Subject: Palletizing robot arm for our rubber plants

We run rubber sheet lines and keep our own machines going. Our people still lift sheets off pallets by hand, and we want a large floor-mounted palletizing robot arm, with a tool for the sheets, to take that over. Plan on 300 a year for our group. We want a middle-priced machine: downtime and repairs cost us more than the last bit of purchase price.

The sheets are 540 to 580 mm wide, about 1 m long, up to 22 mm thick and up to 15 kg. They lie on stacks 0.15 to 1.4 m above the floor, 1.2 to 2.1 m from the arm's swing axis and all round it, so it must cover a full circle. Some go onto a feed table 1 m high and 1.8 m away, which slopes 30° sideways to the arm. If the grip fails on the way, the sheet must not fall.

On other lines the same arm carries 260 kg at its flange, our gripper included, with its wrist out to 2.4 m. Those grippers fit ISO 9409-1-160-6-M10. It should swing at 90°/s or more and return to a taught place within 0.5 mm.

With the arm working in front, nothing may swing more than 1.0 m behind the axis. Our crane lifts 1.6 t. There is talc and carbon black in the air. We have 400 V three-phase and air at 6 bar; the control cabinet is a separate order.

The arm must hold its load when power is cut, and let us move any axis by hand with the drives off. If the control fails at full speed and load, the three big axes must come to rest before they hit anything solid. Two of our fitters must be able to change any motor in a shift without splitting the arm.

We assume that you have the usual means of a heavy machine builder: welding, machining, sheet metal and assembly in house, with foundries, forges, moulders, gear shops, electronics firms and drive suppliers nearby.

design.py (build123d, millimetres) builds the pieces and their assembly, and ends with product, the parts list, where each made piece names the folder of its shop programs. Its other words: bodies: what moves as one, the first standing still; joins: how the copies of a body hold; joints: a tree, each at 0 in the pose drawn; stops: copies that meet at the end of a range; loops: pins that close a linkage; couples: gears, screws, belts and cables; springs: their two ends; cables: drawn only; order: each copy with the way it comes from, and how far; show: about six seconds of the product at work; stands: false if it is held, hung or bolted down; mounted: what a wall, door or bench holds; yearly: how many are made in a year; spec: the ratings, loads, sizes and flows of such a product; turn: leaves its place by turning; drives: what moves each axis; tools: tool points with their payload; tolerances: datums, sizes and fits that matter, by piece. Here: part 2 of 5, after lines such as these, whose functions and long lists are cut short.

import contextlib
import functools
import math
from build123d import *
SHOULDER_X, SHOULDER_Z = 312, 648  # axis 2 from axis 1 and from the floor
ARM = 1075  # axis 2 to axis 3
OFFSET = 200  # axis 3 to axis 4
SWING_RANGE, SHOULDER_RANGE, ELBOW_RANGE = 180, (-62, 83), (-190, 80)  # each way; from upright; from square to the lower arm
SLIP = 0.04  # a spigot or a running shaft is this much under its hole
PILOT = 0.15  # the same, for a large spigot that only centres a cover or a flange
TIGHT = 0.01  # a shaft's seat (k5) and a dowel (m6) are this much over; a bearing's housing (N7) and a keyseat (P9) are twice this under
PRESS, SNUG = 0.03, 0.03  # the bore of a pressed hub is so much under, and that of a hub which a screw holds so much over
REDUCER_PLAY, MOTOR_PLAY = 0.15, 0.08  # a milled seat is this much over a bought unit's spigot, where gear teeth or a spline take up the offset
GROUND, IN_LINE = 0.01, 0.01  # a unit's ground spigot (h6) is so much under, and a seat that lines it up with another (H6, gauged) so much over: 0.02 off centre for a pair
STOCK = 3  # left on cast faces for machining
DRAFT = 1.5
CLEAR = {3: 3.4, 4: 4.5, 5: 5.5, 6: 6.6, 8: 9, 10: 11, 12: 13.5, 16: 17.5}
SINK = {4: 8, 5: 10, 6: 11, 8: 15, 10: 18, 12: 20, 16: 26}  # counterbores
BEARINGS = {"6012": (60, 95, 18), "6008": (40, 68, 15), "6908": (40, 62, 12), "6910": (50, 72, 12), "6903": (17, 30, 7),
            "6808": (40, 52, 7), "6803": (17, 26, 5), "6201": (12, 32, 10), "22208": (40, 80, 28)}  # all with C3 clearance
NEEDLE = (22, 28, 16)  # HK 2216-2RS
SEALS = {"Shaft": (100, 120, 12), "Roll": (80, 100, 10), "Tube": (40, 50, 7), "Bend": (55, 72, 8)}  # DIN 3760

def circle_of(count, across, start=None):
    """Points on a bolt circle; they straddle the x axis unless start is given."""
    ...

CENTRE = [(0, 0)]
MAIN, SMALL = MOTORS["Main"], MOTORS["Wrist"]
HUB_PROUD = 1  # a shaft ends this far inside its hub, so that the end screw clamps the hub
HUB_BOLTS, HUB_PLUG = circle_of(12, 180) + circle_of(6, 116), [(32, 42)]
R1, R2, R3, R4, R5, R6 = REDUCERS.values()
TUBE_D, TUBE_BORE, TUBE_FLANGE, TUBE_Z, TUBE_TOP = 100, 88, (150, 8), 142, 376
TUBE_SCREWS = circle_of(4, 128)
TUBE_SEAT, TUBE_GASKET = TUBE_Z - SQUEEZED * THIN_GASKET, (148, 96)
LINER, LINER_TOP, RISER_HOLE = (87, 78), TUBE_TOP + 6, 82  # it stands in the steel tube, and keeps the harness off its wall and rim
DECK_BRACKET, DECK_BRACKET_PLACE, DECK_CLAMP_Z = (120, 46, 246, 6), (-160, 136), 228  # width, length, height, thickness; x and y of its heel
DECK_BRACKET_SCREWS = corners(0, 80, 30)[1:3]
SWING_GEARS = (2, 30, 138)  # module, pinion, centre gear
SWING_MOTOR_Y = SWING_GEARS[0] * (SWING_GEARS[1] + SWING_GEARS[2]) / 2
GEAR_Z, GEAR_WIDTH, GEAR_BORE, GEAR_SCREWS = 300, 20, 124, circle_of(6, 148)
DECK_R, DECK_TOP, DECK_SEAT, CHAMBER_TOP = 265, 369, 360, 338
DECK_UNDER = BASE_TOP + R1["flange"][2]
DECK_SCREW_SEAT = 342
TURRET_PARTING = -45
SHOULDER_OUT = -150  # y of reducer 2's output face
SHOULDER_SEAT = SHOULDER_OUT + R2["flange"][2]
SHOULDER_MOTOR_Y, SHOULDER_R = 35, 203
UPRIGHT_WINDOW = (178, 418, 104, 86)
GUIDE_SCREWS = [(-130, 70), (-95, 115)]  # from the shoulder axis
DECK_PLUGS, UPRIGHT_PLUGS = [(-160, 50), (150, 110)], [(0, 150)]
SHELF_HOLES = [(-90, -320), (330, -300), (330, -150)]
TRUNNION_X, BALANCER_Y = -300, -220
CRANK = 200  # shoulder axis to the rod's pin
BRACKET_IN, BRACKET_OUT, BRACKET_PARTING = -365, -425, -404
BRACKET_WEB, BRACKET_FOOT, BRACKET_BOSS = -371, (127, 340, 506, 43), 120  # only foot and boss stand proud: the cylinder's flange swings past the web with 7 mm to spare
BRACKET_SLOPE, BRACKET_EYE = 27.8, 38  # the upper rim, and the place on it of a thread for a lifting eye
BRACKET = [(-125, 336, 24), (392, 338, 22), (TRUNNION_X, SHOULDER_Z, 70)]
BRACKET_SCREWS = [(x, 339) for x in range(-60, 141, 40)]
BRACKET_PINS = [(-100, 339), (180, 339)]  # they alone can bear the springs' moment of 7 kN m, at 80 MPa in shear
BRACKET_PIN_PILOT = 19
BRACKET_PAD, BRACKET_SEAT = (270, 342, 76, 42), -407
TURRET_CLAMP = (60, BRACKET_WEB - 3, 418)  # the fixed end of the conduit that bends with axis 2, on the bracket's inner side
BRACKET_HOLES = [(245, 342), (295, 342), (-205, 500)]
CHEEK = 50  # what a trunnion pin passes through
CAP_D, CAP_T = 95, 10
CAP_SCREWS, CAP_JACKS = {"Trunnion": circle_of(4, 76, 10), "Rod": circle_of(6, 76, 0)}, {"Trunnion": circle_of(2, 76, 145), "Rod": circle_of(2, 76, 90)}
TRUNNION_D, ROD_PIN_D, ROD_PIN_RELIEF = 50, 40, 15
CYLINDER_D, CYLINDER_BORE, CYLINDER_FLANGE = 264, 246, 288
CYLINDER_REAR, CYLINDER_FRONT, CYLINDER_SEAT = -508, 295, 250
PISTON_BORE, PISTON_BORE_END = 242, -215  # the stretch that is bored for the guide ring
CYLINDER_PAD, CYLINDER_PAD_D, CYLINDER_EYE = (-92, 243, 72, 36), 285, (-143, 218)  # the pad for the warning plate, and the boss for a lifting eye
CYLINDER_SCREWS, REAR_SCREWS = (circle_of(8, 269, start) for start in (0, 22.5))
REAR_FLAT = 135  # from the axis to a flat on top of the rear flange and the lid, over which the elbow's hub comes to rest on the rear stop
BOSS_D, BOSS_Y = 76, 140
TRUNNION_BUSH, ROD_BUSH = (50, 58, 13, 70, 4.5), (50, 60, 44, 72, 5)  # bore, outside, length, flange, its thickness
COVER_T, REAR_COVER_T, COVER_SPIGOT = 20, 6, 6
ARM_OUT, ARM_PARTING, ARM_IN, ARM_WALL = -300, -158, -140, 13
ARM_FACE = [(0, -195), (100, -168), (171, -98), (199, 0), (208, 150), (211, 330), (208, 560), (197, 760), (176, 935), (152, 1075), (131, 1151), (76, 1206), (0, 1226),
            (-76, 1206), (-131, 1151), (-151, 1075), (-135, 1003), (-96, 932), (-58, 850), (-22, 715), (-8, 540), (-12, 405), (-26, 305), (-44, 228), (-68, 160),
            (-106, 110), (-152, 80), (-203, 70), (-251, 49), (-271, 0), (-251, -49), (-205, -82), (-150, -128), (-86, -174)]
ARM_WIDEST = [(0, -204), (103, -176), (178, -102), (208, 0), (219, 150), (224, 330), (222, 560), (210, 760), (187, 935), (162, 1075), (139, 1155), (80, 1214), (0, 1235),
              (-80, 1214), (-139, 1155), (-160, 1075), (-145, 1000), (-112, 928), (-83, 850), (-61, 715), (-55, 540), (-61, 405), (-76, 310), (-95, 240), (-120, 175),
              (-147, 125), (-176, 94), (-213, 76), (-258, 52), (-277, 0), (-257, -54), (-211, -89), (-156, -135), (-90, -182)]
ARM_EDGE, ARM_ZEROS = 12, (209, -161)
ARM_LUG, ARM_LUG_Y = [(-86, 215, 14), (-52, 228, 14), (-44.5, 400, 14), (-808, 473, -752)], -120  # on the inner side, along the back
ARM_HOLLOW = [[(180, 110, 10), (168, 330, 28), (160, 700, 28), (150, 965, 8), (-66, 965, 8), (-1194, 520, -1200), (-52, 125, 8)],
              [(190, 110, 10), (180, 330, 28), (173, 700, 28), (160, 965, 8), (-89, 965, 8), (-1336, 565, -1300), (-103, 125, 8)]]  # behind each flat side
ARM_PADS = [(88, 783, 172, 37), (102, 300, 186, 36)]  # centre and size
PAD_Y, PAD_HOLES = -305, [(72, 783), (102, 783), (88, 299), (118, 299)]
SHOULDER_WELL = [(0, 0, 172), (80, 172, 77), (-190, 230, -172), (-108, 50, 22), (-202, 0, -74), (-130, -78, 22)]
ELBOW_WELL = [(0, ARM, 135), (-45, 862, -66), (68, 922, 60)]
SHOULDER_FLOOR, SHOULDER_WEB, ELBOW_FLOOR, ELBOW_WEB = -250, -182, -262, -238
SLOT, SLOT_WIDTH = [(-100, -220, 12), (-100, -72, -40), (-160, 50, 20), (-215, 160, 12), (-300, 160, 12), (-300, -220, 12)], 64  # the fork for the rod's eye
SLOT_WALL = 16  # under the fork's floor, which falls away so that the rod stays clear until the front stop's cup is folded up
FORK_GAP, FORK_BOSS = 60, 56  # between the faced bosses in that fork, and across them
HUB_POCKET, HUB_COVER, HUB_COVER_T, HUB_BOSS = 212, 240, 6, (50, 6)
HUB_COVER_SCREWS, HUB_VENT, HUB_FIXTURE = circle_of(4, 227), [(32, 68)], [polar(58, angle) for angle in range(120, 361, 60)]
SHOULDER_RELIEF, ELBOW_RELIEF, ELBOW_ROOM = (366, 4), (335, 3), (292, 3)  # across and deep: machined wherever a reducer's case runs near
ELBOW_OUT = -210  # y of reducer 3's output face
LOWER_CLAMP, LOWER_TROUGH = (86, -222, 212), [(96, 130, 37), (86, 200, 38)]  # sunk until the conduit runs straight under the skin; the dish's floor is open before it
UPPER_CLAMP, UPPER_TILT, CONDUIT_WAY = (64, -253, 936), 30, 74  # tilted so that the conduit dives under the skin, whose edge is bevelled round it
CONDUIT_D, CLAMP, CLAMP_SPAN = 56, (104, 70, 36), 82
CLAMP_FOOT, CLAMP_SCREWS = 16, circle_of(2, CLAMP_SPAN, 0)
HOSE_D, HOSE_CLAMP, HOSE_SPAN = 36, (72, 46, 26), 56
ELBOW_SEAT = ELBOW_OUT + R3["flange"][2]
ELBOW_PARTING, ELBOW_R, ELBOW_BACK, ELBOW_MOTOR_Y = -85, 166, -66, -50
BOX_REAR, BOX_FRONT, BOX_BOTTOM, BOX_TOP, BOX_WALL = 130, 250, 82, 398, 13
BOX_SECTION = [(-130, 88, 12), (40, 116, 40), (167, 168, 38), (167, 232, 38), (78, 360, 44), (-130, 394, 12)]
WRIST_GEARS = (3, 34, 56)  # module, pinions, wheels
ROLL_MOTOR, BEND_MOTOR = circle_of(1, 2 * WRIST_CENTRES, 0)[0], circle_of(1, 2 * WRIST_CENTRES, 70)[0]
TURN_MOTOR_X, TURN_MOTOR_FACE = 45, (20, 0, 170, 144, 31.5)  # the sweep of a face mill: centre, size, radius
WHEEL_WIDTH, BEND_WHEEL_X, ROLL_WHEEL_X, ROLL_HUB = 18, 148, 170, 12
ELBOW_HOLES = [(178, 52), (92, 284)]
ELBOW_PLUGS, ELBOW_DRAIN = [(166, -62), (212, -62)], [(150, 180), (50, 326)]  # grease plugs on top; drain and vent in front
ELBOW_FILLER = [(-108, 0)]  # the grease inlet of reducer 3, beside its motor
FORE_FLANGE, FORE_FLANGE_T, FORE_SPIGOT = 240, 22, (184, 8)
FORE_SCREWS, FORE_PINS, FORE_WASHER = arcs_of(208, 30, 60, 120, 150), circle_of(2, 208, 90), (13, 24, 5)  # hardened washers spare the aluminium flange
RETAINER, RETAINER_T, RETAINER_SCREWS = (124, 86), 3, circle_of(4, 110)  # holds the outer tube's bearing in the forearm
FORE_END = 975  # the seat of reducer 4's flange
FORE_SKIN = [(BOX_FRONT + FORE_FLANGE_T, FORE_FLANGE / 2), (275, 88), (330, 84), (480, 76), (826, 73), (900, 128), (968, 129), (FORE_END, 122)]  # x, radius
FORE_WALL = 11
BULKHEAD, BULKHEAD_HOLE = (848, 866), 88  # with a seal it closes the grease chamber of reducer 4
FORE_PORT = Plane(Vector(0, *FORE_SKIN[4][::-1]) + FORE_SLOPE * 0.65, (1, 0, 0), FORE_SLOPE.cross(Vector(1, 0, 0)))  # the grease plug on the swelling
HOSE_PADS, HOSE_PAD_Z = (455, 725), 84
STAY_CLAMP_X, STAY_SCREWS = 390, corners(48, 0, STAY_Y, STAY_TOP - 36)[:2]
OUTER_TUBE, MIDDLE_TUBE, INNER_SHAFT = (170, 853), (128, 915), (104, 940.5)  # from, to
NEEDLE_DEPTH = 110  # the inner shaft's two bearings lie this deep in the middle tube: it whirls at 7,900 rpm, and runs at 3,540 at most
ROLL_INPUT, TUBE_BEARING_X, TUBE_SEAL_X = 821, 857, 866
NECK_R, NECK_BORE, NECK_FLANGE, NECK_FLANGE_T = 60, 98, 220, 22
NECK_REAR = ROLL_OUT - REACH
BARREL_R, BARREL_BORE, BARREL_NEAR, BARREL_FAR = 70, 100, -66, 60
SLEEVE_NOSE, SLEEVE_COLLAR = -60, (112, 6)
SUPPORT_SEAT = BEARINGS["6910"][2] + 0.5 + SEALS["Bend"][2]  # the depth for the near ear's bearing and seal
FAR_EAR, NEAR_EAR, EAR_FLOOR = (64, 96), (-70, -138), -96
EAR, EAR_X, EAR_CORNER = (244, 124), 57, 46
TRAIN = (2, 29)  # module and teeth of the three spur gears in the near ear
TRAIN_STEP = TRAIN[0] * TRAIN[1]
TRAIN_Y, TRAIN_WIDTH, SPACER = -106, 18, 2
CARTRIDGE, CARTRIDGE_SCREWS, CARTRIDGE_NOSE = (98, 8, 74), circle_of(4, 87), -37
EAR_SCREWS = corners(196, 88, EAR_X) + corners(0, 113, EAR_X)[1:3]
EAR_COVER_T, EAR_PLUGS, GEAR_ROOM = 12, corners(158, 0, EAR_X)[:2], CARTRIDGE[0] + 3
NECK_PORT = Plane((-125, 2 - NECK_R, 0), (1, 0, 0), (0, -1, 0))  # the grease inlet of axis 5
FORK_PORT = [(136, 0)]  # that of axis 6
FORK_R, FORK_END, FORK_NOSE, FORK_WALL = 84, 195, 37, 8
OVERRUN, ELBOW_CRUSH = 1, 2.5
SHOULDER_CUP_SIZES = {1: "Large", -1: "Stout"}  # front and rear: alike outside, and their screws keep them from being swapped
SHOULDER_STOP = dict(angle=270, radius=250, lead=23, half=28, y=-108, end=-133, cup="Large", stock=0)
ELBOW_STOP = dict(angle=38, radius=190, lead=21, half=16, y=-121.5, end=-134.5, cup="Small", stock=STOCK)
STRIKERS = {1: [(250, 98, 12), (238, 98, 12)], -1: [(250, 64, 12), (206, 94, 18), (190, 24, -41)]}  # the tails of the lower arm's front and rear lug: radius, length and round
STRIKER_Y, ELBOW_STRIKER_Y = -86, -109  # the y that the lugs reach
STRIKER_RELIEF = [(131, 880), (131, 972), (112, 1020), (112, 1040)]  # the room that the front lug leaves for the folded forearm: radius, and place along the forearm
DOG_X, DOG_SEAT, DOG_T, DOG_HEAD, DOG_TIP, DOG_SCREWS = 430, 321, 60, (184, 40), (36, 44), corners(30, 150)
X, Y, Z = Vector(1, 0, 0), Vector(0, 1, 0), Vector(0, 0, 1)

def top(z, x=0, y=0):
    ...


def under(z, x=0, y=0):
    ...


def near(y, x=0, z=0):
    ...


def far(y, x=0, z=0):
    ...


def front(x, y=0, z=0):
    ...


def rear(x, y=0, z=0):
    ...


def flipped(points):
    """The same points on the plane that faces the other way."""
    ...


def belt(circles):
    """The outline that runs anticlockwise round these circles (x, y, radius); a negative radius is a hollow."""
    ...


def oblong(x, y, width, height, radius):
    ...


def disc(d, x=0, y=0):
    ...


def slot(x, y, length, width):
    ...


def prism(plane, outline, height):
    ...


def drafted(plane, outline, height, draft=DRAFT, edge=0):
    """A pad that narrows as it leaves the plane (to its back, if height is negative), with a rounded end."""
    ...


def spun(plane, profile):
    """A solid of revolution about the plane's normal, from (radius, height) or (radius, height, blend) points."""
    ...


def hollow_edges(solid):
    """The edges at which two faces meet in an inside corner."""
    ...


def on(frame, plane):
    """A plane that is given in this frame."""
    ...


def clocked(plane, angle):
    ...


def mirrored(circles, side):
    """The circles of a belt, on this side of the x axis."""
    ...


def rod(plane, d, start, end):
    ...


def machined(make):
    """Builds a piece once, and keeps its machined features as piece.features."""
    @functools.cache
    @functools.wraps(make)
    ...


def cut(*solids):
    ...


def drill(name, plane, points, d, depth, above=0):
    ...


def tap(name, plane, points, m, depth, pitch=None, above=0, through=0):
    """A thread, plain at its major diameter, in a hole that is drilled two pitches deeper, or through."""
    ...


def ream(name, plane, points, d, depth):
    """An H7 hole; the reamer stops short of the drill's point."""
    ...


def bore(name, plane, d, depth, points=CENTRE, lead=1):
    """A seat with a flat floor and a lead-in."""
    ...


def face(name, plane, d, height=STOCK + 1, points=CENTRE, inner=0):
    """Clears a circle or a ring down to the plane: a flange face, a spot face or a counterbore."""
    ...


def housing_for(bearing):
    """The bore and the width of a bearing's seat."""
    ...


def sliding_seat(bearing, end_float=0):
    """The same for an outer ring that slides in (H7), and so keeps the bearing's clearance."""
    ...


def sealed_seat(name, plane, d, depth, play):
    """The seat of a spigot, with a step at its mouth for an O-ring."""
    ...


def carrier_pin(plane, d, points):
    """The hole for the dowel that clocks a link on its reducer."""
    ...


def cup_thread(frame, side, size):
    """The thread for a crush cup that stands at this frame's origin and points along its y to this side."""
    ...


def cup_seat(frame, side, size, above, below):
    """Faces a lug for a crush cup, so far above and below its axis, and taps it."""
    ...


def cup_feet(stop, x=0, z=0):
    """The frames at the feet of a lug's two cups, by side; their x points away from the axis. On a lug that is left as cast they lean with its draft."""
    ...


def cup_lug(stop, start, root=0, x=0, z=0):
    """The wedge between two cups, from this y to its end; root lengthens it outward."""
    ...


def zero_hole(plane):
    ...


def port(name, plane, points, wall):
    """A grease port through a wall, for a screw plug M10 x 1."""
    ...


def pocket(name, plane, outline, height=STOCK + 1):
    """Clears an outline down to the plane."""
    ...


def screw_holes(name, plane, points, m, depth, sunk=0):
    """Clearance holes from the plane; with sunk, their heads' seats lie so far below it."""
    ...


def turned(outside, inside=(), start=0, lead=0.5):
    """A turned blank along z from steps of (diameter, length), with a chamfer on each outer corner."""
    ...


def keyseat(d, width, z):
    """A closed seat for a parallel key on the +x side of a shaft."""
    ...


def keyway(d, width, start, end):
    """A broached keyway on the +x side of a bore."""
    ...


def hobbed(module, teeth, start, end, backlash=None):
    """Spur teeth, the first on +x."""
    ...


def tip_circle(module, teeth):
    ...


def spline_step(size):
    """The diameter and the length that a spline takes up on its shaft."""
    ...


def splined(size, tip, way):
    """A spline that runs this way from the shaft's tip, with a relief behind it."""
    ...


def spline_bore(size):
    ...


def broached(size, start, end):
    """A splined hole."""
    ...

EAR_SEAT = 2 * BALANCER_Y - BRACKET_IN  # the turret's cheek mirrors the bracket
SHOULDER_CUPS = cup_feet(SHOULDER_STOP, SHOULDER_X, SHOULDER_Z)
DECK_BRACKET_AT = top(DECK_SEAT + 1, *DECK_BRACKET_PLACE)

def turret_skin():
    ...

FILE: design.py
@functools.cache
def turret_rooms():
    """The gear chamber, the room for reducer 2, the hollow of the upright and the trunnion's hole."""
    with BuildPart() as chamber:
        add(spun(Plane.XY, [(0, DECK_UNDER - 40), (R1["body"] / 2 - STOCK, DECK_UNDER - 40), (R1["body"] / 2 - STOCK, CHAMBER_TOP, 10), (0, CHAMBER_TOP)]))
        add([rod(Plane.XY, TUBE_D, 300, DECK_TOP + 20), rod(top(0, 0, SWING_MOTOR_Y), MAIN["spigot"][0] - 2 * STOCK - 12, 300, DECK_TOP + 20)])
        cut(*[spun(top(0, x, SWING_MOTOR_Y + y), [(0, 328), (13, 328), (16, CHAMBER_TOP + 1), (0, CHAMBER_TOP + 1)]) for x, y in MAIN["bolts"] if y < 0])  # bosses keep these threads blind
    floor, r, hole = SHOULDER_OUT + R2["length"] + 2 - STOCK, R2["body"] / 2 - STOCK, MAIN["spigot"][0] / 2 - STOCK
    housing = spun(far(0, SHOULDER_X, SHOULDER_Z), [(0, SHOULDER_SEAT - 40), (r, SHOULDER_SEAT - 40), (r, floor, 3), (hole, floor), (hole, SHOULDER_MOTOR_Y + 40), (0, SHOULDER_MOTOR_Y + 40)])
    with BuildPart() as hollow:
        add(prism(near(18), belt([(142, 385, 20), (DOG_X - 4, 389, 20), (452, 520, 20), (146, 560, 20)]), 78))
        cut(rod(far(0, SHOULDER_X, SHOULDER_Z), 2 * SHOULDER_R - 4, -100, 100))
        add(prism(near(70), oblong(*UPRIGHT_WINDOW, 34), 180))
    return chamber.part, housing, hollow.part, rod(far(EAR_SEAT, TRUNNION_X, SHOULDER_Z), TRUNNION_D - 2 * STOCK, -30, CHEEK + 30)


@machined
def make_turret():
    with BuildPart() as turret:
        add(turret_skin())
        cut(*turret_rooms())
        drill("drain and fixture holes", top(362), SHELF_HOLES, 9, 50)
        face("face for reducer 1", under(DECK_UNDER), 2 * DECK_R + 30, inner=R1["body"] - 30)
        bore("seat of reducer 1", under(DECK_UNDER), R1["body"] + REDUCER_PLAY, 22)
        pocket("flat for the vises", top(DECK_SEAT + 1), oblong(0, DECK_R - 65, 2 * DECK_R - 30, 156, 12), 8)
        pocket("face for motor 1", top(DECK_SEAT), oblong(0, SWING_MOTOR_Y, MAIN["square"] + 8, MAIN["square"] + 8, 14), 12)
        sealed_seat("seat of motor 1", top(DECK_SEAT, 0, SWING_MOTOR_Y), MAIN["spigot"][0], 7, MOTOR_PLAY)
        face("face round the seal", top(DECK_SEAT + 2), 144, 10)
        bore("seat of the seal", top(DECK_SEAT + 2), *SEALS["Shaft"][1:])
        pocket("seat of the harness bracket", DECK_BRACKET_AT, oblong(DECK_BRACKET[1] / 2, 0, DECK_BRACKET[1] + 4, DECK_BRACKET[0] + 16, 11), 10)
        face("way for the cable tube", top(CHAMBER_TOP - 1), TUBE_D + 6, 14)
        face("reducer screw seats", top(DECK_SCREW_SEAT), SINK[16], 30, R1["rim"][1])
        seat, motor = near(SHOULDER_SEAT, SHOULDER_X, SHOULDER_Z), far(SHOULDER_MOTOR_Y, SHOULDER_X, SHOULDER_Z)
        face("face for reducer 2", seat, 2 * SHOULDER_R + 6, inner=R2["body"] - 30)
        bore("seat of reducer 2", seat, R2["body"] + IN_LINE, R2["length"] - R2["flange"][2] + 2)
        pocket("face for the bracket", near(BRACKET_IN), oblong(135, 339, 560, 64, 12))
        for side, foot in SHOULDER_CUPS.items():
            cup_thread(foot, side, SHOULDER_CUP_SIZES[side])
        pocket("seat of the dog", under(DOG_SEAT), oblong(DOG_X - 12, 0, DOG_T + 64, DOG_HEAD[0] + 24, 11), 8)
        face("inner trunnion face", near(EAR_SEAT, TRUNNION_X, SHOULDER_Z), 140)
        face("face for motor 2", motor, 372)
        sealed_seat("seat of motor 2", motor, MAIN["spigot"][0], 30, IN_LINE)
        cap = far(EAR_SEAT + CHEEK, TRUNNION_X, SHOULDER_Z)
        face("trunnion cap face", cap, 104)
        bore("trunnion bore", cap, TRUNNION_D, CHEEK + 1)
        drill("reducer 1 screw holes", top(DECK_SCREW_SEAT), R1["rim"][1], CLEAR[16], DECK_SCREW_SEAT - DECK_UNDER + 1)
        tap("motor 1 threads", top(DECK_SEAT, 0, SWING_MOTOR_Y), MAIN["bolts"], 12, 20)
        tap("harness bracket threads", DECK_BRACKET_AT, DECK_BRACKET_SCREWS, 8, 13)
        face("grease port seats", top(DECK_SEAT + 2), 20, 8, DECK_PLUGS)
        port("grease ports", top(DECK_SEAT + 2), DECK_PLUGS, 28)
        tap("reducer 2 threads", seat, R2["rim"][1], 12, 24)
        tap("motor 2 threads", motor, MAIN["bolts"], 12, 20)
        port("grease inlet", motor, UPRIGHT_PLUGS, 32)
        tap("harness guide threads", motor, flipped(GUIDE_SCREWS), 8, 16)
        tap("trunnion cap threads", cap, CAP_SCREWS["Trunnion"], 6, 15)
        tap("bracket threads", near(BRACKET_IN), BRACKET_SCREWS, 16, 32)
        ream("bracket pin holes", near(BRACKET_IN), BRACKET_PINS, 20, 26)
        tap("dog threads", under(DOG_SEAT, DOG_X), DOG_SCREWS, 16, 33)
        zero_hole(far(DECK_R, 0, DECK_UNDER + 28))
        zero_hole(front(SHOULDER_X + SHOULDER_R, TURRET_PARTING - 13, SHOULDER_Z))
    return turret.part


# ================================================================ balancer castings
TURRET_CLAMP_AT = Plane(TURRET_CLAMP, Z, Y)


@functools.cache
def bracket_skin():
    parting = near(BRACKET_PARTING)
    with BuildPart() as skin:
        add(drafted(parting, belt(BRACKET), BRACKET_PARTING - BRACKET_OUT, 3, 7))
        add(drafted(parting, belt(BRACKET), BRACKET_PARTING - BRACKET_WEB, 3, 2))
        add([drafted(near(BRACKET_WEB - 4), pad, BRACKET_WEB - 4 - BRACKET_IN - STOCK, 3) for pad in (oblong(*BRACKET_FOOT, 14), oblong(TRUNNION_X, SHOULDER_Z, BRACKET_BOSS, BRACKET_BOSS, 54))])
        cut(drafted(near(BRACKET_OUT - 1), belt([(-122, 340, 12), (345, 339, 9), (TRUNNION_X, SHOULDER_Z, 56)]), -7, 35))
        for hollow in ([(-122, 388, 20), (170, 384, 16), (170, 434, 16), (-190, 606, 30), (-215, 560, 20)], [(220, 345, 15), (345, 344, 14), (220, 408, 15)]):
            cut(drafted(near(BRACKET_IN + STOCK + 1), belt(hollow), 41, 4, 5))
        add(drafted(near(BRACKET_PARTING - 1), oblong(*TURRET_CLAMP[::2], CLAMP[2] + 4, CLAMP[0] + 2, 6), BRACKET_PARTING - BRACKET_WEB - 0.5, 3))  # a rib under the conduit's clamp
        add(drafted(near(BRACKET_OUT + 8), oblong(*BRACKET_PAD, 8), 9, 10))
    return skin.part


def bracket_room():
    return rod(near(BRACKET_IN, TRUNNION_X, SHOULDER_Z), TRUNNION_D - 2 * STOCK, -30, 90)


@machined
def make_balancer_bracket():
    with BuildPart() as bracket:
        add(bracket_skin())
        cut(bracket_room())
        drill("accessory and fixture holes", near(BRACKET_OUT - 1), BRACKET_HOLES + BRACKET_PINS, 9, 68)  # two of them are opened out for the dowels
        pocket("foot", far(BRACKET_IN), oblong(135, -338, 580, 70, 12))
        face("trunnion face", far(BRACKET_IN, TRUNNION_X, SHOULDER_Z), BRACKET_BOSS + 20)
        cap = near(BRACKET_IN - CHEEK, TRUNNION_X, SHOULDER_Z)
        face("trunnion cap face", cap, CAP_D + 4, 12)
        bore("trunnion bore", cap, TRUNNION_D, CHEEK + 0.5)
        face("screw seats", near(BRACKET_SEAT), SINK[16], 20, BRACKET_SCREWS)
        drill("screw holes", near(BRACKET_SEAT), BRACKET_SCREWS, CLEAR[16], BRACKET_IN - BRACKET_SEAT + 1)
        pocket("clamp seat", TURRET_CLAMP_AT, oblong(0, 0, CLAMP[0] + 6, CLAMP[2] + 14, 7))
        tap("clamp threads", TURRET_CLAMP_AT, CLAMP_SCREWS, 8, 16)
        drill("pilot holes for the dowels", far(BRACKET_IN), flipped(BRACKET_PINS), BRACKET_PIN_PILOT, BRACKET_IN - BRACKET_OUT + 1)
        ream("pin holes", near(BRACKET_OUT), BRACKET_PINS, 20, BRACKET_IN - BRACKET_OUT + 2)  # right through, so that the reamer runs on into the turret
        tap("trunnion cap threads", cap, CAP_SCREWS["Trunnion"], 6, 15)
        tap("lifting thread", on(pitched((TRUNNION_X, BRACKET_PARTING, SHOULDER_Z), BRACKET_SLOPE), top(BRACKET[2][2], BRACKET_EYE)), CENTRE, 10, 16, above=1)
    return bracket.part


def above_flat(draft=0):
    """What the flat takes off the balancer's rear end."""
    half = CYLINDER_FLANGE / 2
    edge = half * math.tan(math.radians(draft)) - REAR_FLAT
    return Face(Wire.make_polygon([(edge, -half), (-REAR_FLAT, 0), (edge, half), (-2 * half, half), (-2 * half, -half)]))


@functools.cache
def cylinder_skin():
    r, rim, a, b = CYLINDER_D / 2, CYLINDER_FLANGE / 2, CYLINDER_REAR, CYLINDER_FRONT
    with BuildPart() as skin:
        add(spun(Plane.XY, [(0, a - STOCK), (rim, a - STOCK), (rim, a + 24, 4), (r, a + 46, 30), (r, b - 60, 40), (rim, b - 24, 6), (rim, b + STOCK), (0, b + STOCK)]))
        for side in (near, far):
            add(spun(side(0), [(0, 110), (BOSS_D / 2 + 22, 110), (BOSS_D / 2, BOSS_Y + STOCK), (0, BOSS_Y + STOCK)]))
        fillet(hollow_edges(skin.solid()), 15)
        cut(prism(top(a - 2 * STOCK), above_flat(DRAFT), 60))
        add(drafted(near(-20), oblong(*CYLINDER_PAD, 9), 120) & rod(Plane.XY, CYLINDER_PAD_D, 0, b))
        add([drafted(near(0), oblong(CYLINDER_EYE[0] + 9, CYLINDER_EYE[1], 18, 26, 5), side * 13, 3, 3) for side in (1, -1)])
    return skin.part


def cylinder_room():
    raw, r, a, b = PISTON_BORE / 2 - STOCK, CYLINDER_BORE / 2, CYLINDER_REAR - 60, CYLINDER_FRONT + 60
    return spun(Plane.XY, [(0, a), (raw, a), (raw, PISTON_BORE_END - 10), (r, PISTON_BORE_END + 4), (r, b), (0, b)])


@machined
def make_balancer_cylinder():
    with BuildPart() as cylinder:
        add(cylinder_skin())
        cut(cylinder_room())
        for end, points in ((top(CYLINDER_FRONT), CYLINDER_SCREWS), (under(CYLINDER_REAR), REAR_SCREWS)):
            face("end face", end, CYLINDER_FLANGE + 10, inner=CYLINDER_BORE - 10)
            tap("cover threads", end, points, 10, 18)
        bore("cover seat", top(CYLINDER_FRONT), CYLINDER_SEAT, COVER_SPIGOT + 1)
        bore("piston bore", under(CYLINDER_REAR), PISTON_BORE, PISTON_BORE_END - CYLINDER_REAR)
        tap("lifting thread", rear(CYLINDER_EYE[0], 0, CYLINDER_EYE[1]), CENTRE, 10, 13)
        for boss in (near(-BOSS_Y), far(BOSS_Y)):
            face("trunnion face", boss, BOSS_D + 16)
            bore("bush seat", boss, TRUNNION_BUSH[1], TRUNNION_BUSH[2] + 1)
    return cylinder.part


# ================================================================ lower arm
def arm_outline(points, y, inset=0):
    """The arm's side outline at this y: smooth spans from point to point."""
    ways = [((Vector(b) - Vector(a)).normalized() / math.dist(a, b) + (Vector(c) - Vector(b)).normalized() / math.dist(b, c)).normalized()
            for a, b, c in zip(points[-1:] + points, points, points[1:] + points[:1])]
    spots = [(Vector(p[0] - inset * w.Y, y, p[1] + inset * w.X), Vector(w.X, 0, w.Y)) for p, w in zip(points, ways)]
    return Wire([Edge.make_bezier(p, p + u * ((q - p).length / 2.95), q - v * ((q - p).length / 2.95), q) for (p, u), (q, v) in zip(spots, spots[1:] + spots[:1])])


def arm_between(share):
    return [(p[0] + (q[0] - p[0]) * share, p[1] + (q[1] - p[1]) * share) for p, q in zip(ARM_FACE, ARM_WIDEST)]


ARM_CLAMPS = [Plane(LOWER_CLAMP, X, -Y), Plane(UPPER_CLAMP, X, -Y.rotate(Axis.X, UPPER_TILT))]


def striker(side):
    """The lug that meets the shoulder's front or rear cup: its side view, and its outline there."""
    r, end = SHOULDER_STOP["radius"], SHOULDER_RANGE[side > 0] + side * OVERRUN
    outline = belt(mirrored([(r - 15, 6, 6), (r + 19, 6, 6), *STRIKERS[side]], side))
    return clocked(near(ARM_PARTING), SHOULDER_STOP["angle"] + side * SHOULDER_STOP["lead"] + end), outline


def elbow_striker():
    """The same for the one lug that lies between the elbow's cups."""
    r, half, middle = ELBOW_STOP["radius"], ELBOW_STOP["half"], sum(ELBOW_RANGE) / 2
    lead = 180 - ELBOW_STOP["lead"] - (ELBOW_RANGE[1] - middle) - OVERRUN
    end = [(*tuple(Vector(r + out, -4).rotate(Axis.Z, lead))[:2], 4) for out in (half - 3, 4 - half)]
    return clocked(near(ARM_PARTING + 6, 0, ARM), ELBOW_STOP["angle"] + 180 - middle), belt([(r + 4, 0, 12), *end, (0, 0, half + 1 - r), *mirrored(end, -1)])


@functools.cache
def arm_skin():
    edge = [(ARM_EDGE * (1 - math.sin(a) / math.sin(1.2)), ARM_EDGE * (1 - math.cos(a))) for a in (0, 0.4, 0.8, 1.2)]  # depth and inset round an edge
    outer = [arm_outline(arm_between(depth / (ARM_PARTING - ARM_OUT)), ARM_OUT + depth, inset + 0.03 * (ARM_EDGE - depth)) for depth, inset in edge]
    inner = [arm_outline(ARM_WIDEST, ARM_IN - depth, inset + 0.05 * (ARM_EDGE - depth)) for depth, inset in edge]
    widest = arm_outline(ARM_WIDEST, ARM_PARTING, -0.5)
    lofts = [Solid.make_loft(outer), Solid.make_loft([outer[0], widest, inner[0]], True), Solid.make_loft(inner)]
    flanks = [f for loft in lofts for f in loft.faces() if f.bounding_box(optimal=False).size.Y > 1]
    with BuildPart() as skin:
        add(Solid(Shell([*flanks, Face(outer[-1]), Face(inner[-1])])).fix())
        add(drafted(near(ARM_PARTING + 1), belt(ARM_LUG), ARM_PARTING + 1 - ARM_LUG_Y, 2, 6))
        add([drafted(*striker(side), ARM_PARTING - STRIKER_Y, 1.1) for side in STRIKERS])
        add([drafted(*striker(1), 30, 3, 4), drafted(*elbow_striker(), ARM_PARTING + 6 - ELBOW_STRIKER_Y - STOCK, 1.1)])
        folded = on(pitched((0, 0, ARM), ELBOW_RANGE[1] + OVERRUN + ELBOW_CRUSH), front(0, 0, OFFSET))
        cut(spun(folded, [(0, STRIKER_RELIEF[0][1]), *STRIKER_RELIEF, (0, STRIKER_RELIEF[-1][1])]))
        cut(drafted(far(ARM_IN + 1), disc(56), SHOULDER_OUT - ARM_IN - 7, 10))
        add([drafted(near(ARM_OUT + 2), oblong(*pad, 10), ARM_OUT + 2 - PAD_Y + 2, 8) for pad in ARM_PADS])
    return skin.part


def well(rim, floor):
    """The dish round a hub, with its rounded rim and the arch through which the conduit passes."""
    depth = floor - ARM_OUT - 2
    sections = [near(ARM_OUT + y) * belt([(x, z, r - inset) for x, z, r in rim]).outer_wire() for y, inset in ((-25, -6), (-1, -6), (1, -2.5), (4, 0.3), (depth, depth / 4))]
    return Solid.make_loft(sections, True)

@functools.cache
def arm_rooms():
    """The hollow with both hub dishes, the fork for the rod's eye, and the room for reducer 3."""
    shoulder, elbow = far(0), far(0, 0, ARM)
    floor, ceiling = ARM_OUT + ARM_WALL, ARM_IN - ARM_WALL
    with BuildPart() as hollow:
        add(Solid.make_loft([near(y) * belt(outline).outer_wire() for y, outline in zip((floor, ceiling), ARM_HOLLOW)], True))
        add(rod(shoulder, 370, SHOULDER_FLOOR + 16, ceiling) - prism(near(-120), oblong(-180, 55, 220, 260, 10), 200))
        cut(rod(shoulder, HUB_POCKET + 32, -320, -120), rod(shoulder, 380, -320, SHOULDER_FLOOR + 16), rod(shoulder, SHOULDER_RELIEF[0] + 10, SHOULDER_OUT - 16, -120))
        cut(rod(elbow, 292, -320, -120), rod(elbow, 322, ELBOW_OUT - 16, -120))
        under_fork = [(x, z, r + SLOT_WALL) for x, z, r in SLOT[:2]] + [(-134, -10, 10), (-314, -10, 10), SLOT[-1]]
        cut(prism(near(-120), belt(under_fork), 200), prism(near(SHOULDER_FLOOR + 16), oblong(200, 100, 100, 70, 10), 90))
        add([well(SHOULDER_WELL, SHOULDER_FLOOR), well(ELBOW_WELL, ELBOW_FLOOR)])
        add([rod(shoulder, HUB_POCKET, -280, SHOULDER_WEB - 2), rod(elbow, HUB_POCKET, -280, ELBOW_WEB - 2)])
        add(prism(near(SHOULDER_FLOOR + 20), belt(LOWER_TROUGH), 24))
        # posts under the conduit's clamps, and a slanted pad under the upper one
        posts = [ARM_CLAMPS[0].from_local_coords((*p, 2)) for p in CLAMP_SCREWS] + [ARM_CLAMPS[1].from_local_coords((*CLAMP_SCREWS[0], -16))]
        cut(*[spun(near(y, x, z), [(0, 0), (13, 0), (15, y - ceiling - 2), (0, y - ceiling - 2)]) for x, y, z in posts])
        pad = oblong(0, 0, CLAMP[0] + 6, CLAMP[2] + 6, 6)
        cut(prism(ARM_CLAMPS[1], pad, -36))
        add([prism(ARM_CLAMPS[1], pad, CLAMP[1] + 10), rod(on(ARM_CLAMPS[1], near(0, 0, CLAMP[1] / 2)), CONDUIT_WAY, CLAMP[2] / 2, 110)])
    fork, r = prism(near(BALANCER_Y + SLOT_WIDTH / 2), belt(SLOT), SLOT_WIDTH), ELBOW_ROOM[0] / 2 - STOCK
    boss = [(0, 0), (FORK_BOSS / 2 + 0.5, 0), (FORK_BOSS / 2 - 1.5, (SLOT_WIDTH - FORK_GAP) / 2 + STOCK), (0, (SLOT_WIDTH - FORK_GAP) / 2 + STOCK)]
    fork -= [spun(near(BALANCER_Y + SLOT_WIDTH / 2, -CRANK), boss), spun(far(BALANCER_Y - SLOT_WIDTH / 2, -CRANK), boss)]
    return hollow.part, fork, spun(elbow, [(0, ELBOW_OUT - 6), (25, ELBOW_OUT - 6), (27, ELBOW_OUT + 5), (r, ELBOW_OUT + 5), (r, ARM_IN + 25), (0, ARM_IN + 25)])


@machined
def make_lower_arm():
    with BuildPart() as arm:
        add(arm_skin())
        cut(*arm_rooms())
        for z, seat in ((0, SHOULDER_OUT), (ARM, ELBOW_OUT)):
            drill("fixture screw heads", far(seat, 0, z), flipped(HUB_FIXTURE), 20, 9, above=12)
            drill("fixture holes", far(seat - 9, 0, z), flipped(HUB_FIXTURE), 8.5, 29)
        for z, (across, deep), inner in ((0, SHOULDER_RELIEF, R2["out"] - 20), (ARM, ELBOW_RELIEF, ELBOW_ROOM[0] - 20)):
            face("relief for the case", far(ARM_IN - deep, 0, z), across, deep + 1, inner=inner)
        face("seat of reducer 2", far(SHOULDER_OUT), R2["out"] + REDUCER_PLAY, ARM_IN - SHOULDER_OUT + 1, inner=40)
        bore("room for reducer 3", far(ARM_IN - ELBOW_RELIEF[1], 0, ARM), ELBOW_ROOM[0], ARM_IN - ELBOW_RELIEF[1] - ELBOW_OUT - ELBOW_ROOM[1])
        face("seat of reducer 3", far(ELBOW_OUT, 0, ARM), R3["out"] + REDUCER_PLAY, 6, inner=40)
        pocket("top of the elbow's lug", far(ELBOW_STRIKER_Y, 0, ARM), oblong(10, ELBOW_STOP["radius"] - 5, 190, 70, 12))
        for z, floor, web, seat in ((0, SHOULDER_FLOOR, SHOULDER_WEB, SHOULDER_OUT), (ARM, ELBOW_FLOOR, ELBOW_WEB, ELBOW_OUT)):
            face("cover seat", near(floor + HUB_COVER_T, 0, z), HUB_COVER + 1, floor - ARM_OUT + 1, inner=HUB_POCKET - 30)
            face("screw seats", near(web, 0, z), SINK[16], 4, HUB_BOLTS)
            drill("hub screw holes", near(web, 0, z), HUB_BOLTS, CLEAR[16], seat - web + 1)
            face("outlet seat", near(web, 0, z), 20, 4, HUB_PLUG)
            port("grease outlet", near(web, 0, z), HUB_PLUG, seat - web + 1)
            tap("cover threads", near(floor + HUB_COVER_T, 0, z), HUB_COVER_SCREWS, 4, 10)
            carrier_pin(far(seat, 0, z), *R2["pin"])
        pocket("clamp seat", ARM_CLAMPS[0], oblong(0, 0, CLAMP[0] + 8, CLAMP[2] + 6, 9), LOWER_CLAMP[1] - ARM_OUT + 1)
        for foot in ARM_CLAMPS:
            tap("clamp threads", foot, CLAMP_SCREWS, 8, 16)
        for x, z, width, height in ARM_PADS:
            pocket("accessory pad", near(PAD_Y), oblong(x, z, width + 10, height + 10, 12))
        tap("accessory threads", near(PAD_Y), PAD_HOLES, 8, 10)
        cap = near(ARM_OUT + 4, -CRANK)
        face("rod pin cap face", cap, CAP_D + 4, 5)
        face("rod pin relief", cap.offset(-ROD_PIN_RELIEF), ROD_PIN_D + 16, ROD_PIN_RELIEF)
        bore("rod pin bore", cap.offset(-ROD_PIN_RELIEF), ROD_PIN_D + SLIP, BALANCER_Y - FORK_GAP / 2 + STOCK - ARM_OUT - 3 - ROD_PIN_RELIEF)
        drill("pilot hole for the rod pin", far(ARM_IN, -CRANK), CENTRE, 22, ARM_IN - BALANCER_Y)
        bore("rod pin bore", far(ARM_IN, -CRANK), ROD_PIN_D + SLIP, ARM_IN - BALANCER_Y - FORK_GAP / 2 + STOCK + 1)
        for cheek in (near(BALANCER_Y + FORK_GAP / 2, -CRANK), far(BALANCER_Y - FORK_GAP / 2, -CRANK)):
            face("fork bosses", cheek, FORK_BOSS)
        tap("rod pin cap threads", cap, CAP_SCREWS["Rod"], 6, 15)
        zero_hole(front(ARM_ZEROS[0], ARM_PARTING))
        zero_hole(rear(ARM_ZEROS[1], ARM_PARTING, ARM))
    return arm.part


# ================================================================ elbow housing and forearm
ELBOW_CUPS = cup_feet(ELBOW_STOP)


@functools.cache
def elbow_skin():
    parting, cast_near = near(ELBOW_PARTING), ELBOW_PARTING - ELBOW_SEAT + STOCK
    with BuildPart() as skin:
        box = oblong((BOX_REAR + BOX_FRONT) / 2, (BOX_BOTTOM + BOX_TOP) / 2, BOX_FRONT - BOX_REAR + 16, BOX_TOP - BOX_BOTTOM, 14)
        add([drafted(parting, box, cast_near - 2, 3, 6), drafted(parting, box, -300, 1.1)])
        add(prism(front(BOX_FRONT + STOCK), belt(BOX_SECTION), -200), mode=Mode.INTERSECT)
        web = belt([(0, 0, ELBOW_R), (228, 118, 20), (228, 285, 20), (112, 285, 20), (-28, 262, -92)])
        add([drafted(parting, web, cast_near, edge=3), drafted(parting, web, ELBOW_PARTING - ELBOW_BACK, 3, 6)])
        add(spun(far(0), [(0, ELBOW_BACK - 4), (132, ELBOW_BACK - 4), (120, ELBOW_MOTOR_Y + STOCK), (0, ELBOW_MOTOR_Y + STOCK)]))
        nose = oblong((TURN_MOTOR_X - 5 + 150) / 2, OFFSET, 150 - TURN_MOTOR_X + 5, 124, 8)
        add([drafted(parting, nose, cast_near - 4, 3, 4), drafted(parting, nose, ELBOW_PARTING - 61, 1.1, 4)])
        add(cup_lug(ELBOW_STOP, ELBOW_SEAT + 4))
    return skin.part


@functools.cache
def elbow_rooms():
    """The gear chamber with its ways to the motors, and the room for reducer 3."""
    axis = front(0, 0, OFFSET)
    with BuildPart() as chamber:
        inside = [(-79, 108, 12), *[(y, z, r - BOX_WALL - 3) for y, z, r in BOX_SECTION[1:5]], (-79, 372, 12)]
        add(prism(front(BOX_REAR + 16), belt([(y + 3 * (y > 100), z, r) for y, z, r in inside]), BOX_FRONT - BOX_REAR - 46))
        add([rod(axis, FORE_SPIGOT[0] - 2 * STOCK, 200, BOX_FRONT + 40), rod(axis, 60, 100, 160), rod(axis, 84, TURN_MOTOR_X - 40, 100)])
        add(prism(front(TURN_MOTOR_X + 20), oblong(-22, OFFSET, 132, 90, 20), 48))
        add([rod(front(0, y, OFFSET + z), SMALL["spigot"][0] - 2 * STOCK, BOX_REAR - 35, 160) for y, z in (ROLL_MOTOR, BEND_MOTOR)])
    floor, r, hole = ELBOW_OUT + R3["length"] + 2 - STOCK, R3["body"] / 2 - STOCK, MAIN["spigot"][0] / 2 - STOCK
    return chamber.part, spun(far(0), [(0, ELBOW_SEAT - 40), (r, ELBOW_SEAT - 40), (r, floor, 3), (hole, floor), (hole, ELBOW_MOTOR_Y + 40), (0, ELBOW_MOTOR_Y + 40)])


@machined
def make_elbow_housing():
    with BuildPart() as housing:
        add(elbow_skin())
        cut(*elbow_rooms())
        drill("accessory and fixture holes", near(ELBOW_SEAT - STOCK), ELBOW_HOLES, 9, ELBOW_BACK - ELBOW_SEAT + STOCK + 1)
        seat, motor, mouth = near(ELBOW_SEAT), far(ELBOW_MOTOR_Y), front(BOX_FRONT, 0, OFFSET)
        face("face for reducer 3", seat, 2 * ELBOW_R + 6, inner=R3["body"] - 30)
        bore("seat of reducer 3", seat, R3["body"] + IN_LINE, R3["length"] - R3["flange"][2] + 2)
        for side, foot in ELBOW_CUPS.items():
            cup_seat(foot, side, "Small", 14, ELBOW_SEAT - ELBOW_STOP["y"])
            pocket("track of the arm's lug", foot.offset(ELBOW_STOP["y"] - ELBOW_SEAT), oblong(-52, side * 125, 160, 240, 12))
        face("face for motor 3", motor, 250)
        sealed_seat("seat of motor 3", motor, MAIN["spigot"][0], 30, IN_LINE)
        pocket("front face", front(BOX_FRONT), oblong(48, 240, 350, 350, 12), 9)
        sealed_seat("seat of the forearm", mouth, FORE_SPIGOT[0], 32, 0)
        face("face round the bearing", front(MIDDLE_TUBE[0] + BEARINGS["6008"][2], 0, OFFSET), 84, 4)
        bore("seat of the middle tube's bearing", front(MIDDLE_TUBE[0] + BEARINGS["6008"][2], 0, OFFSET), *sliding_seat("6008"))
        for x, (y, z) in ((BOX_REAR, ROLL_MOTOR), (BOX_REAR, BEND_MOTOR), (TURN_MOTOR_X, (0, 0))):
            plane = rear(x, y, OFFSET + z)
            pocket("face for a side motor" if y else "face for motor 6", plane, oblong(0, 0, SMALL["square"] + 2, SMALL["square"] + 2, 12) if y else oblong(*TURN_MOTOR_FACE), 9)
            sealed_seat("seat of a wrist motor", plane, SMALL["spigot"][0], 18 if y else 7, MOTOR_PLAY)
            tap("wrist motor threads", plane, SMALL["bolts"], 8, 10)
        tap("reducer 3 threads", seat, R3["rim"][1], 10, 22)
        tap("motor 3 threads", motor, MAIN["bolts"], 12, 20)
        tap("forearm threads", mouth, FORE_SCREWS, 12, 21)
        ream("forearm pin holes", mouth, FORE_PINS, 12, 13)
        tap("stay threads", front(BOX_FRONT), STAY_SCREWS, 8, 18)
        port("filler of reducer 3", motor, ELBOW_FILLER, 30)
        port("drain and vent", front(BOX_FRONT), ELBOW_DRAIN, 33)
        port("grease ports", top(BOX_TOP), ELBOW_PLUGS, 20)
        zero_hole(rear(-ELBOW_R, ELBOW_PARTING - 6))
    return housing.part


@functools.cache
def forearm_skin():
    back = BOX_FRONT - FORE_SPIGOT[1] - STOCK
    blends = (0, 8, 0, 0, 30, 16, 5, 0)
    profile = [(r, x, b) if b else (r, x) for (x, r), b in zip(FORE_SKIN, blends)]
    with BuildPart() as skin:
        add(spun(Plane.XY, [(0, back), (FORE_FLANGE / 2, back), (FORE_FLANGE / 2, FORE_SKIN[0][0] + 1), (88, FORE_SKIN[1][0] + 2, 5), *profile[2:-1], (FORE_SKIN[-1][1] - 2, FORE_END + STOCK), (0, FORE_END + STOCK)]))
        for x in HOSE_PADS:  # the piece's +x is the top of the arm
            pad = oblong(66, x, 2 * (HOSE_PAD_Z + STOCK - 66), HOSE_CLAMP[2] + 12, 5)
            add([drafted(near(0), pad, side * (HOSE_CLAMP[0] / 2 + 3), edge=3) for side in (1, -1)])
    return skin.part


def forearm_room():
    neck, seat, hole = BEARINGS["6012"][1] / 2 - STOCK - 2, R4["body"] / 2 - STOCK, BULKHEAD_HOLE / 2
    bulkhead = [(72, BULKHEAD[0], 6), (hole, BULKHEAD[0]), (hole, BULKHEAD[1]), (82, BULKHEAD[1], 6)]
    return spun(Plane.XY, [(0, 190), (neck, 190), (neck, 268), *[(r - FORE_WALL, x) for x, r in ((300, 84), *FORE_SKIN[2:5])], *bulkhead, (seat, 886, 20), (seat, FORE_END + 50), (0, FORE_END + 50)])


@machined
def make_forearm():
    with BuildPart() as forearm:
        add(forearm_skin())
        cut(forearm_room())
        back, end = under(BOX_FRONT - FORE_SPIGOT[1]), top(FORE_END)
        face("rear face", back, FORE_FLANGE + 10)
        face("flange and spigot", under(BOX_FRONT), FORE_FLANGE + 10, FORE_SPIGOT[1], inner=FORE_SPIGOT[0] - PILOT)
        bore("seat of the outer tube's bearing", back, *housing_for("6012"))
        face("screw face", top(BOX_FRONT + FORE_FLANGE_T), FORE_FLANGE + 10, 8, inner=183)
        face("face for reducer 4", end, 256, inner=R4["body"] - 30)
        bore("seat of reducer 4", end, R4["body"] + REDUCER_PLAY, R4["length"] - R4["flange"][2] + 2)
        bore("seat of the seal", top(BULKHEAD[1]), *SEALS["Roll"][1:])
        screw_holes("flange holes", under(BOX_FRONT), [(v, u) for u, v in FORE_SCREWS], 12, FORE_FLANGE_T)
        ream("flange pin holes", under(BOX_FRONT), [(v, u) for u, v in FORE_PINS], 12, 14)
        tap("retainer threads", back, RETAINER_SCREWS, 6, 15)
        tap("reducer threads", end, R4["rim"][1], 8, 20)
        for x in HOSE_PADS:
            pocket("hose pad", front(HOSE_PAD_Z, 0, x), oblong(0, 0, HOSE_CLAMP[0] + 24, HOSE_CLAMP[2] + 20, 12))
            tap("hose clamp threads", front(HOSE_PAD_Z, 0, x), circle_of(2, HOSE_SPAN, 0), 6, 12)
        port("grease inlet", FORE_PORT, CENTRE, 28)
        zero_hole(front(FORE_SKIN[-2][1], 0, FORE_END - 20))
    return forearm.part


# ================================================================ wrist castings
@functools.cache
def wrist_skin():
    back, face_x = NECK_REAR - 4 - STOCK, NECK_REAR + NECK_FLANGE_T
    with BuildPart() as skin:
        add(spun(front(0), [(0, back), (NECK_FLANGE / 2, back), (NECK_FLANGE / 2, face_x + 1, 2), (NECK_R + 8, face_x + 5, 6), (NECK_R, face_x + 50, 60), (NECK_R, 0), (0, 0)]))
        add(spun(far(0), [(0, BARREL_NEAR - STOCK), (BARREL_R, BARREL_NEAR - STOCK), (BARREL_R, 26, 8), (R5["out"] / 2, 38, 4), (R5["out"] / 2, BARREL_FAR + STOCK), (0, BARREL_FAR + STOCK)]))
        fillet(hollow_edges(skin.solid()), 4)
    return skin.part


@functools.cache
def wrist_room():
    r, ledge = BARREL_BORE / 2, BARREL_NEAR + SUPPORT_SEAT + 0.5
    with BuildPart() as room:
        add(spun(front(0), [(0, NECK_REAR - 40), (NECK_BORE / 2 - STOCK, NECK_REAR - 40), (NECK_BORE / 2 - STOCK, NECK_REAR + 42), (NECK_BORE / 2 + 1.5, NECK_REAR + 48), (NECK_BORE / 2 + 1.5, 0), (0, 0)]))
        add(spun(far(0), [(0, BARREL_NEAR - 35), (33, BARREL_NEAR - 35), (33, ledge), (r + 4, ledge, 3), (r + 4, 42), (r - STOCK, 52), (r - STOCK, BARREL_FAR + 35), (0, BARREL_FAR + 35)]))
    return room.part


@machined
def make_wrist_housing():
    with BuildPart() as housing:
        add(wrist_skin())
        cut(wrist_room())
        back = rear(NECK_REAR - 4)
        face("rear face", back, NECK_FLANGE + 10)
        bore("seat of reducer 4", back, R4["out"] + REDUCER_PLAY, 4)
        bore("seat of the sleeve's collar", rear(NECK_REAR), SLEEVE_COLLAR[0] + 1, SLEEVE_COLLAR[1])
        bore("seat of the sleeve", rear(NECK_REAR + SLEEVE_COLLAR[1]), NECK_BORE, 44)
        face("screw face", front(NECK_REAR + NECK_FLANGE_T), NECK_FLANGE + 10, 10, inner=140)
        screw_holes("flange holes", rear(NECK_REAR), R4["hub"][1], 10, NECK_FLANGE_T)
        carrier_pin(rear(NECK_REAR), R4["pin"][0], flipped(R4["pin"][1]))
        tap("outlet of reducer 4", rear(NECK_REAR), flipped(R4["way"][1]), 10, NECK_FLANGE_T + 2, 1)
        face("face for reducer 5", far(BARREL_FAR), R5["out"] + 10, inner=70)
        bore("seat of reducer 5", far(BARREL_FAR), BARREL_BORE + IN_LINE, 18)
        tap("reducer 5 threads", far(BARREL_FAR), R5["hub"][1], 12, 20)
        carrier_pin(far(BARREL_FAR), *R5["pin"])
        face("near face", near(BARREL_NEAR), 2 * BARREL_R + 10, inner=30)
        bore("seat of the support bearing", near(BARREL_NEAR), sliding_seat("6910")[0], SUPPORT_SEAT + 1.5)
        face("plug seat", NECK_PORT, 18, 3)
        port("grease inlet", NECK_PORT, CENTRE, 8)
        zero_hole(top(NECK_FLANGE / 2, NECK_REAR + NECK_FLANGE_T / 2))
        zero_hole(top(R5["out"] / 2, 0, BARREL_FAR - 11))
    return housing.part


def ear_outline():
    return oblong(EAR_X, 0, *EAR, EAR_CORNER)


def gear_room():
    return slot(TRAIN_STEP, 0, 2 * TRAIN_STEP + GEAR_ROOM, GEAR_ROOM)


@functools.cache
def fork_skin():
    with BuildPart() as skin:
        add(spun(front(0), [(0, 60), (FORK_R, 60), (FORK_R, FORK_END + STOCK), (0, FORK_END + STOCK)]))
        add(prism(far(FAR_EAR[0]), belt([(0, 0, R5["flange"][0] / 2), (140, 0, 50)]), FAR_EAR[1] - FAR_EAR[0] + STOCK))
        add(prism(near(NEAR_EAR[0]), ear_outline(), NEAR_EAR[0] - NEAR_EAR[1] + STOCK))
        fillet(hollow_edges(skin.solid()), 4)
    return skin.part


@functools.cache
def fork_room():
    """The throat in which the wrist housing swings, and the rooms for gears and reducers."""
    shaft = 2 * TRAIN_STEP

    def flare(wall):
        barrel, flange = BARREL_R + 4 + wall / 3, R5["out"] / 2 + 4 + wall
        return spun(far(0), [(0, 20 - wall), (barrel, 20 - wall), (flange, 34 - wall / 2), (flange, FAR_EAR[0]), (0, FAR_EAR[0])])
    with BuildPart() as room:
        add(prism(far(NEAR_EAR[0]), belt([(-150, -140, 0), (156, -140, 0), (shaft, 0, -FORK_NOSE), (156, 140, 0), (-150, 140, 0)]), FAR_EAR[0] - NEAR_EAR[0]))
        cut(rod(far(0, shaft), CARTRIDGE[2] + 12, NEAR_EAR[0], BARREL_NEAR + FORK_WALL))
        add(flare(0))
        add(rod(far(0), R5["body"] - 2 * STOCK, FAR_EAR[0], FAR_EAR[1] + 30))
        add(prism(near(EAR_FLOOR - STOCK), slot(TRAIN_STEP, 0, shaft + CARTRIDGE[0] - 3, CARTRIDGE[0] - 3), 70))
        add([rod(far(0), CARTRIDGE[2] - 2 * STOCK, EAR_FLOOR - 5, -60), rod(far(0, shaft), 59, EAR_FLOOR - 5, -50)])
        add(prism(far(-52), belt([(shaft, 0, 28.5), (146, -44, 12), (146, 44, 12)]), 82) - flare(FORK_WALL))
        add(rod(front(0), R6["body"] - 2 * STOCK, 156, FORK_END + 30))
    return room.part


@machined
def make_wrist_fork():
    shafts = [(0, 0), (2 * TRAIN_STEP, 0)]
    with BuildPart() as fork:
        add(fork_skin())
        cut(fork_room())
        pocket("far face", far(FAR_EAR[1]), belt([(0, 0, 126), (140, 0, 58)]))
        bore("seat of reducer 5", far(FAR_EAR[1]), R5["body"] + IN_LINE, FAR_EAR[1] - FAR_EAR[0])
        tap("reducer 5 threads", far(FAR_EAR[1]), R5["rim"][1], 8, 18, through=FAR_EAR[1] - FAR_EAR[0] + 1)
        port("grease port", far(FAR_EAR[1]), FORK_PORT, 68)
        pocket("cover face", near(NEAR_EAR[1]), oblong(EAR_X, 0, EAR[0] + 12, EAR[1] + 12, EAR_CORNER))
        pocket("gear room", near(EAR_FLOOR), gear_room(), EAR_FLOOR - NEAR_EAR[1])
        bore("cartridge seat on axis 5", near(EAR_FLOOR), CARTRIDGE[2], 27)
        bore("cartridge seat", near(EAR_FLOOR), CARTRIDGE[2], BARREL_NEAR - EAR_FLOOR, shafts[1:])
        for x, _ in shafts:
            tap("cartridge threads", near(EAR_FLOOR, x), CARTRIDGE_SCREWS, 6, 14)
        ream("idler pin hole", near(EAR_FLOOR, TRAIN_STEP), CENTRE, 12, 18)
        tap("cover threads", near(NEAR_EAR[1]), EAR_SCREWS, 4, 11)
        face("face for reducer 6", front(FORK_END), 2 * FORK_R + 12, inner=R6["body"] - 30)
        bore("seat of reducer 6", front(FORK_END), R6["body"] + REDUCER_PLAY, R6["length"] - R6["flange"][2] + 2)
        tap("reducer 6 threads", front(FORK_END), R6["rim"][1], 8, 17)
        zero_hole(top(R5["flange"][0] / 2, 0, sum(FAR_EAR) / 2))
        zero_hole(near(-FORK_R, FORK_END - 7))
    return fork.part


# ================================================================ turned pieces and gears
@machined
def make_cable_tube():
    with BuildPart() as tube:
        turned([(TUBE_FLANGE[0] - PILOT, TUBE_FLANGE[1]), (TUBE_D, TUBE_TOP - TUBE_Z - TUBE_FLANGE[1])], [(TUBE_BORE, TUBE_TOP - TUBE_Z)], lead=1)
        screw_holes("flange holes", under(0), TUBE_SCREWS, 6, TUBE_FLANGE[1])
    return tube.part


@machined
def make_cable_liner():
    with BuildPart() as liner:
        turned(*[[(d, round(LINER_TOP - TUBE_SEAT))] for d in LINER], lead=1)
    return liner.part


# After hardening, the flanks of all spur gears are finished at a gear shop
@machined
def make_centre_gear():
    module, _, teeth = SWING_GEARS
    with BuildPart() as gear:
        turned([(tip_circle(module, teeth), GEAR_WIDTH)], [(GEAR_BORE, GEAR_WIDTH)])
        screw_holes("screw holes", top(GEAR_WIDTH), GEAR_SCREWS, 8, GEAR_WIDTH)
        hobbed(module, teeth, 0, GEAR_WIDTH, 0.1 * module)
    return gear.part


def keyed_gear(module, teeth, width, hub, bore_d, key, fit=SNUG):
    """Teeth from z = 0, then a hub (diameter, length), on a keyed bore."""
    turned([(tip_circle(module, teeth), width), hub][:2 if hub[1] else 1], [(bore_d + fit, width + hub[1])])
    keyway(bore_d, key, 0, width + hub[1])
    hobbed(module, teeth, 0, width)


@machined
def make_swing_pinion():
    with BuildPart() as pinion:
        keyed_gear(*SWING_GEARS[:2], GEAR_WIDTH + 4, (52, MAIN["shaft"][1] - GEAR_WIDTH - 4), MAIN["shaft"][0], MAIN["key"])
    return pinion.part


@machined
def make_wrist_pinion():
    with BuildPart() as pinion:
        keyed_gear(*WRIST_GEARS[:2], WHEEL_WIDTH, (44, SMALL["shaft"][1] - WHEEL_WIDTH), SMALL["shaft"][0], SMALL["key"])
    return pinion.part


@machined
def make_roll_wheel():
    with BuildPart() as wheel:
        keyed_gear(WRIST_GEARS[0], WRIST_GEARS[2], WHEEL_WIDTH, (80, ROLL_HUB), 60, 8, -PRESS)
    return wheel.part


@machined
def make_bend_wheel():
    with BuildPart() as wheel:
        keyed_gear(WRIST_GEARS[0], WRIST_GEARS[2], WHEEL_WIDTH, (52, 5), 40, 8, -PRESS)
    return wheel.part


@machined
def make_train_gear():
    with BuildPart() as gear:
        keyed_gear(*TRAIN, TRAIN_WIDTH, (0, 0), 17, 5, -2 * TIGHT)
    return gear.part


@machined
def make_idler_gear():
    with BuildPart() as gear:
        turned([(tip_circle(*TRAIN), TRAIN_WIDTH)], [(28, 4), (housing_for("6201")[0], TRAIN_WIDTH - 4)])
        hobbed(*TRAIN, 0, TRAIN_WIDTH)
    return gear.part


@machined
def make_idler_pin():
    with BuildPart() as pin:
        turned([(12 + 2 * TIGHT, 16), (16, 14), (12 - TIGHT, BEARINGS["6201"][2] - HUB_PROUD)], start=-16)
        tap("end thread", top(24 - HUB_PROUD), CENTRE, 5, 11)
    return pin.part


# The long shafts and those of the wrist lie along z, which is measured as the arm is. Their gears are pressed on, which alone carries the motors' peak torque; the keys clock them.
KEY_AT = {"Outer tube": (8, 60, [185]), "Middle tube": (8, 40, [155]), "Inner shaft": (8, NEEDLE[0], [115.5]), "Bend shaft": (8, 40, [-47]),
          "Turn shaft": (5, 17, [-27]), "Cross shaft": (5, 17, [27, 114])}  # key width, seat, middles


def keyseats(shaft):
    width, d, middles = KEY_AT[shaft]
    for z in middles:
        keyseat(d, width, z)


@machined
def make_outer_tube():
    (start, end), spline = OUTER_TUBE, spline_step("Outer")
    with BuildPart() as tube:
        turned([(60 + TIGHT, 90), (64, end - start - 90 - spline[1]), spline], [(48, end - start)], start, 1)
        keyseats("Outer tube")
        splined("Outer", end, -1)
    return tube.part


@machined
def make_middle_tube():
    (start, end), spline, shoulder, (_, cup, width) = MIDDLE_TUBE, spline_step("Middle"), TUBE_BEARING_X - 0.5, NEEDLE
    seat = [(cup + 0.6, NEEDLE_DEPTH - width), (cup - PRESS, width)]
    with BuildPart() as tube:
        turned([(40 + TIGHT, 38), (44, shoulder - start - 38), (40 - TIGHT, end - spline[1] - shoulder), spline], [*seat, (cup - 2, end - start - 2 * NEEDLE_DEPTH), *seat[::-1]], start, 1)
        keyseats("Middle tube")
        splined("Middle", end, -1)
    return tube.part


@machined
def make_inner_shaft():
    (start, end), spline = INNER_SHAFT, spline_step("Inner")
    with BuildPart() as shaft:
        turned([(NEEDLE[0], end - start - spline[1]), spline], start=start, lead=1)
        keyseats("Inner shaft")
        splined("Inner", end, -1)
    return shaft.part


MOTOR_COUPLING = (40, 64)  # outside, length
COUPLINGS = {"Middle": (54, 112), "Inner": (30, 46)}
COUPLING_GRUB, COUPLING_GRUB_AT = (6, 6), 11  # the set screw, and its place from the front end


@machined
def make_motor_coupling():  # shrunk onto the inner shaft; the keyway for the motor's key runs through, and serves both
    (outside, length), (d, depth) = MOTOR_COUPLING, SMALL["shaft"]
    with BuildPart() as sleeve:
        turned([(outside, length)], [(d + TIGHT, depth), (NEEDLE[0] - PRESS, length - depth)])
        keyway(d, SMALL["key"], 0, length)
    return sleeve.part


def coupling(size):
    (outside, length), inside = COUPLINGS[size], spline_bore(size)
    turned([(outside, length)], [(inside, length)], lead=1.5)
    broached(size, 0, length)
    tap("set screw thread", front(outside / 2, 0, length - COUPLING_GRUB_AT), CENTRE, COUPLING_GRUB[0], (outside - inside) / 2 + 2)


@machined
def make_middle_coupling():
    with BuildPart() as sleeve:
        coupling("Middle")
    return sleeve.part
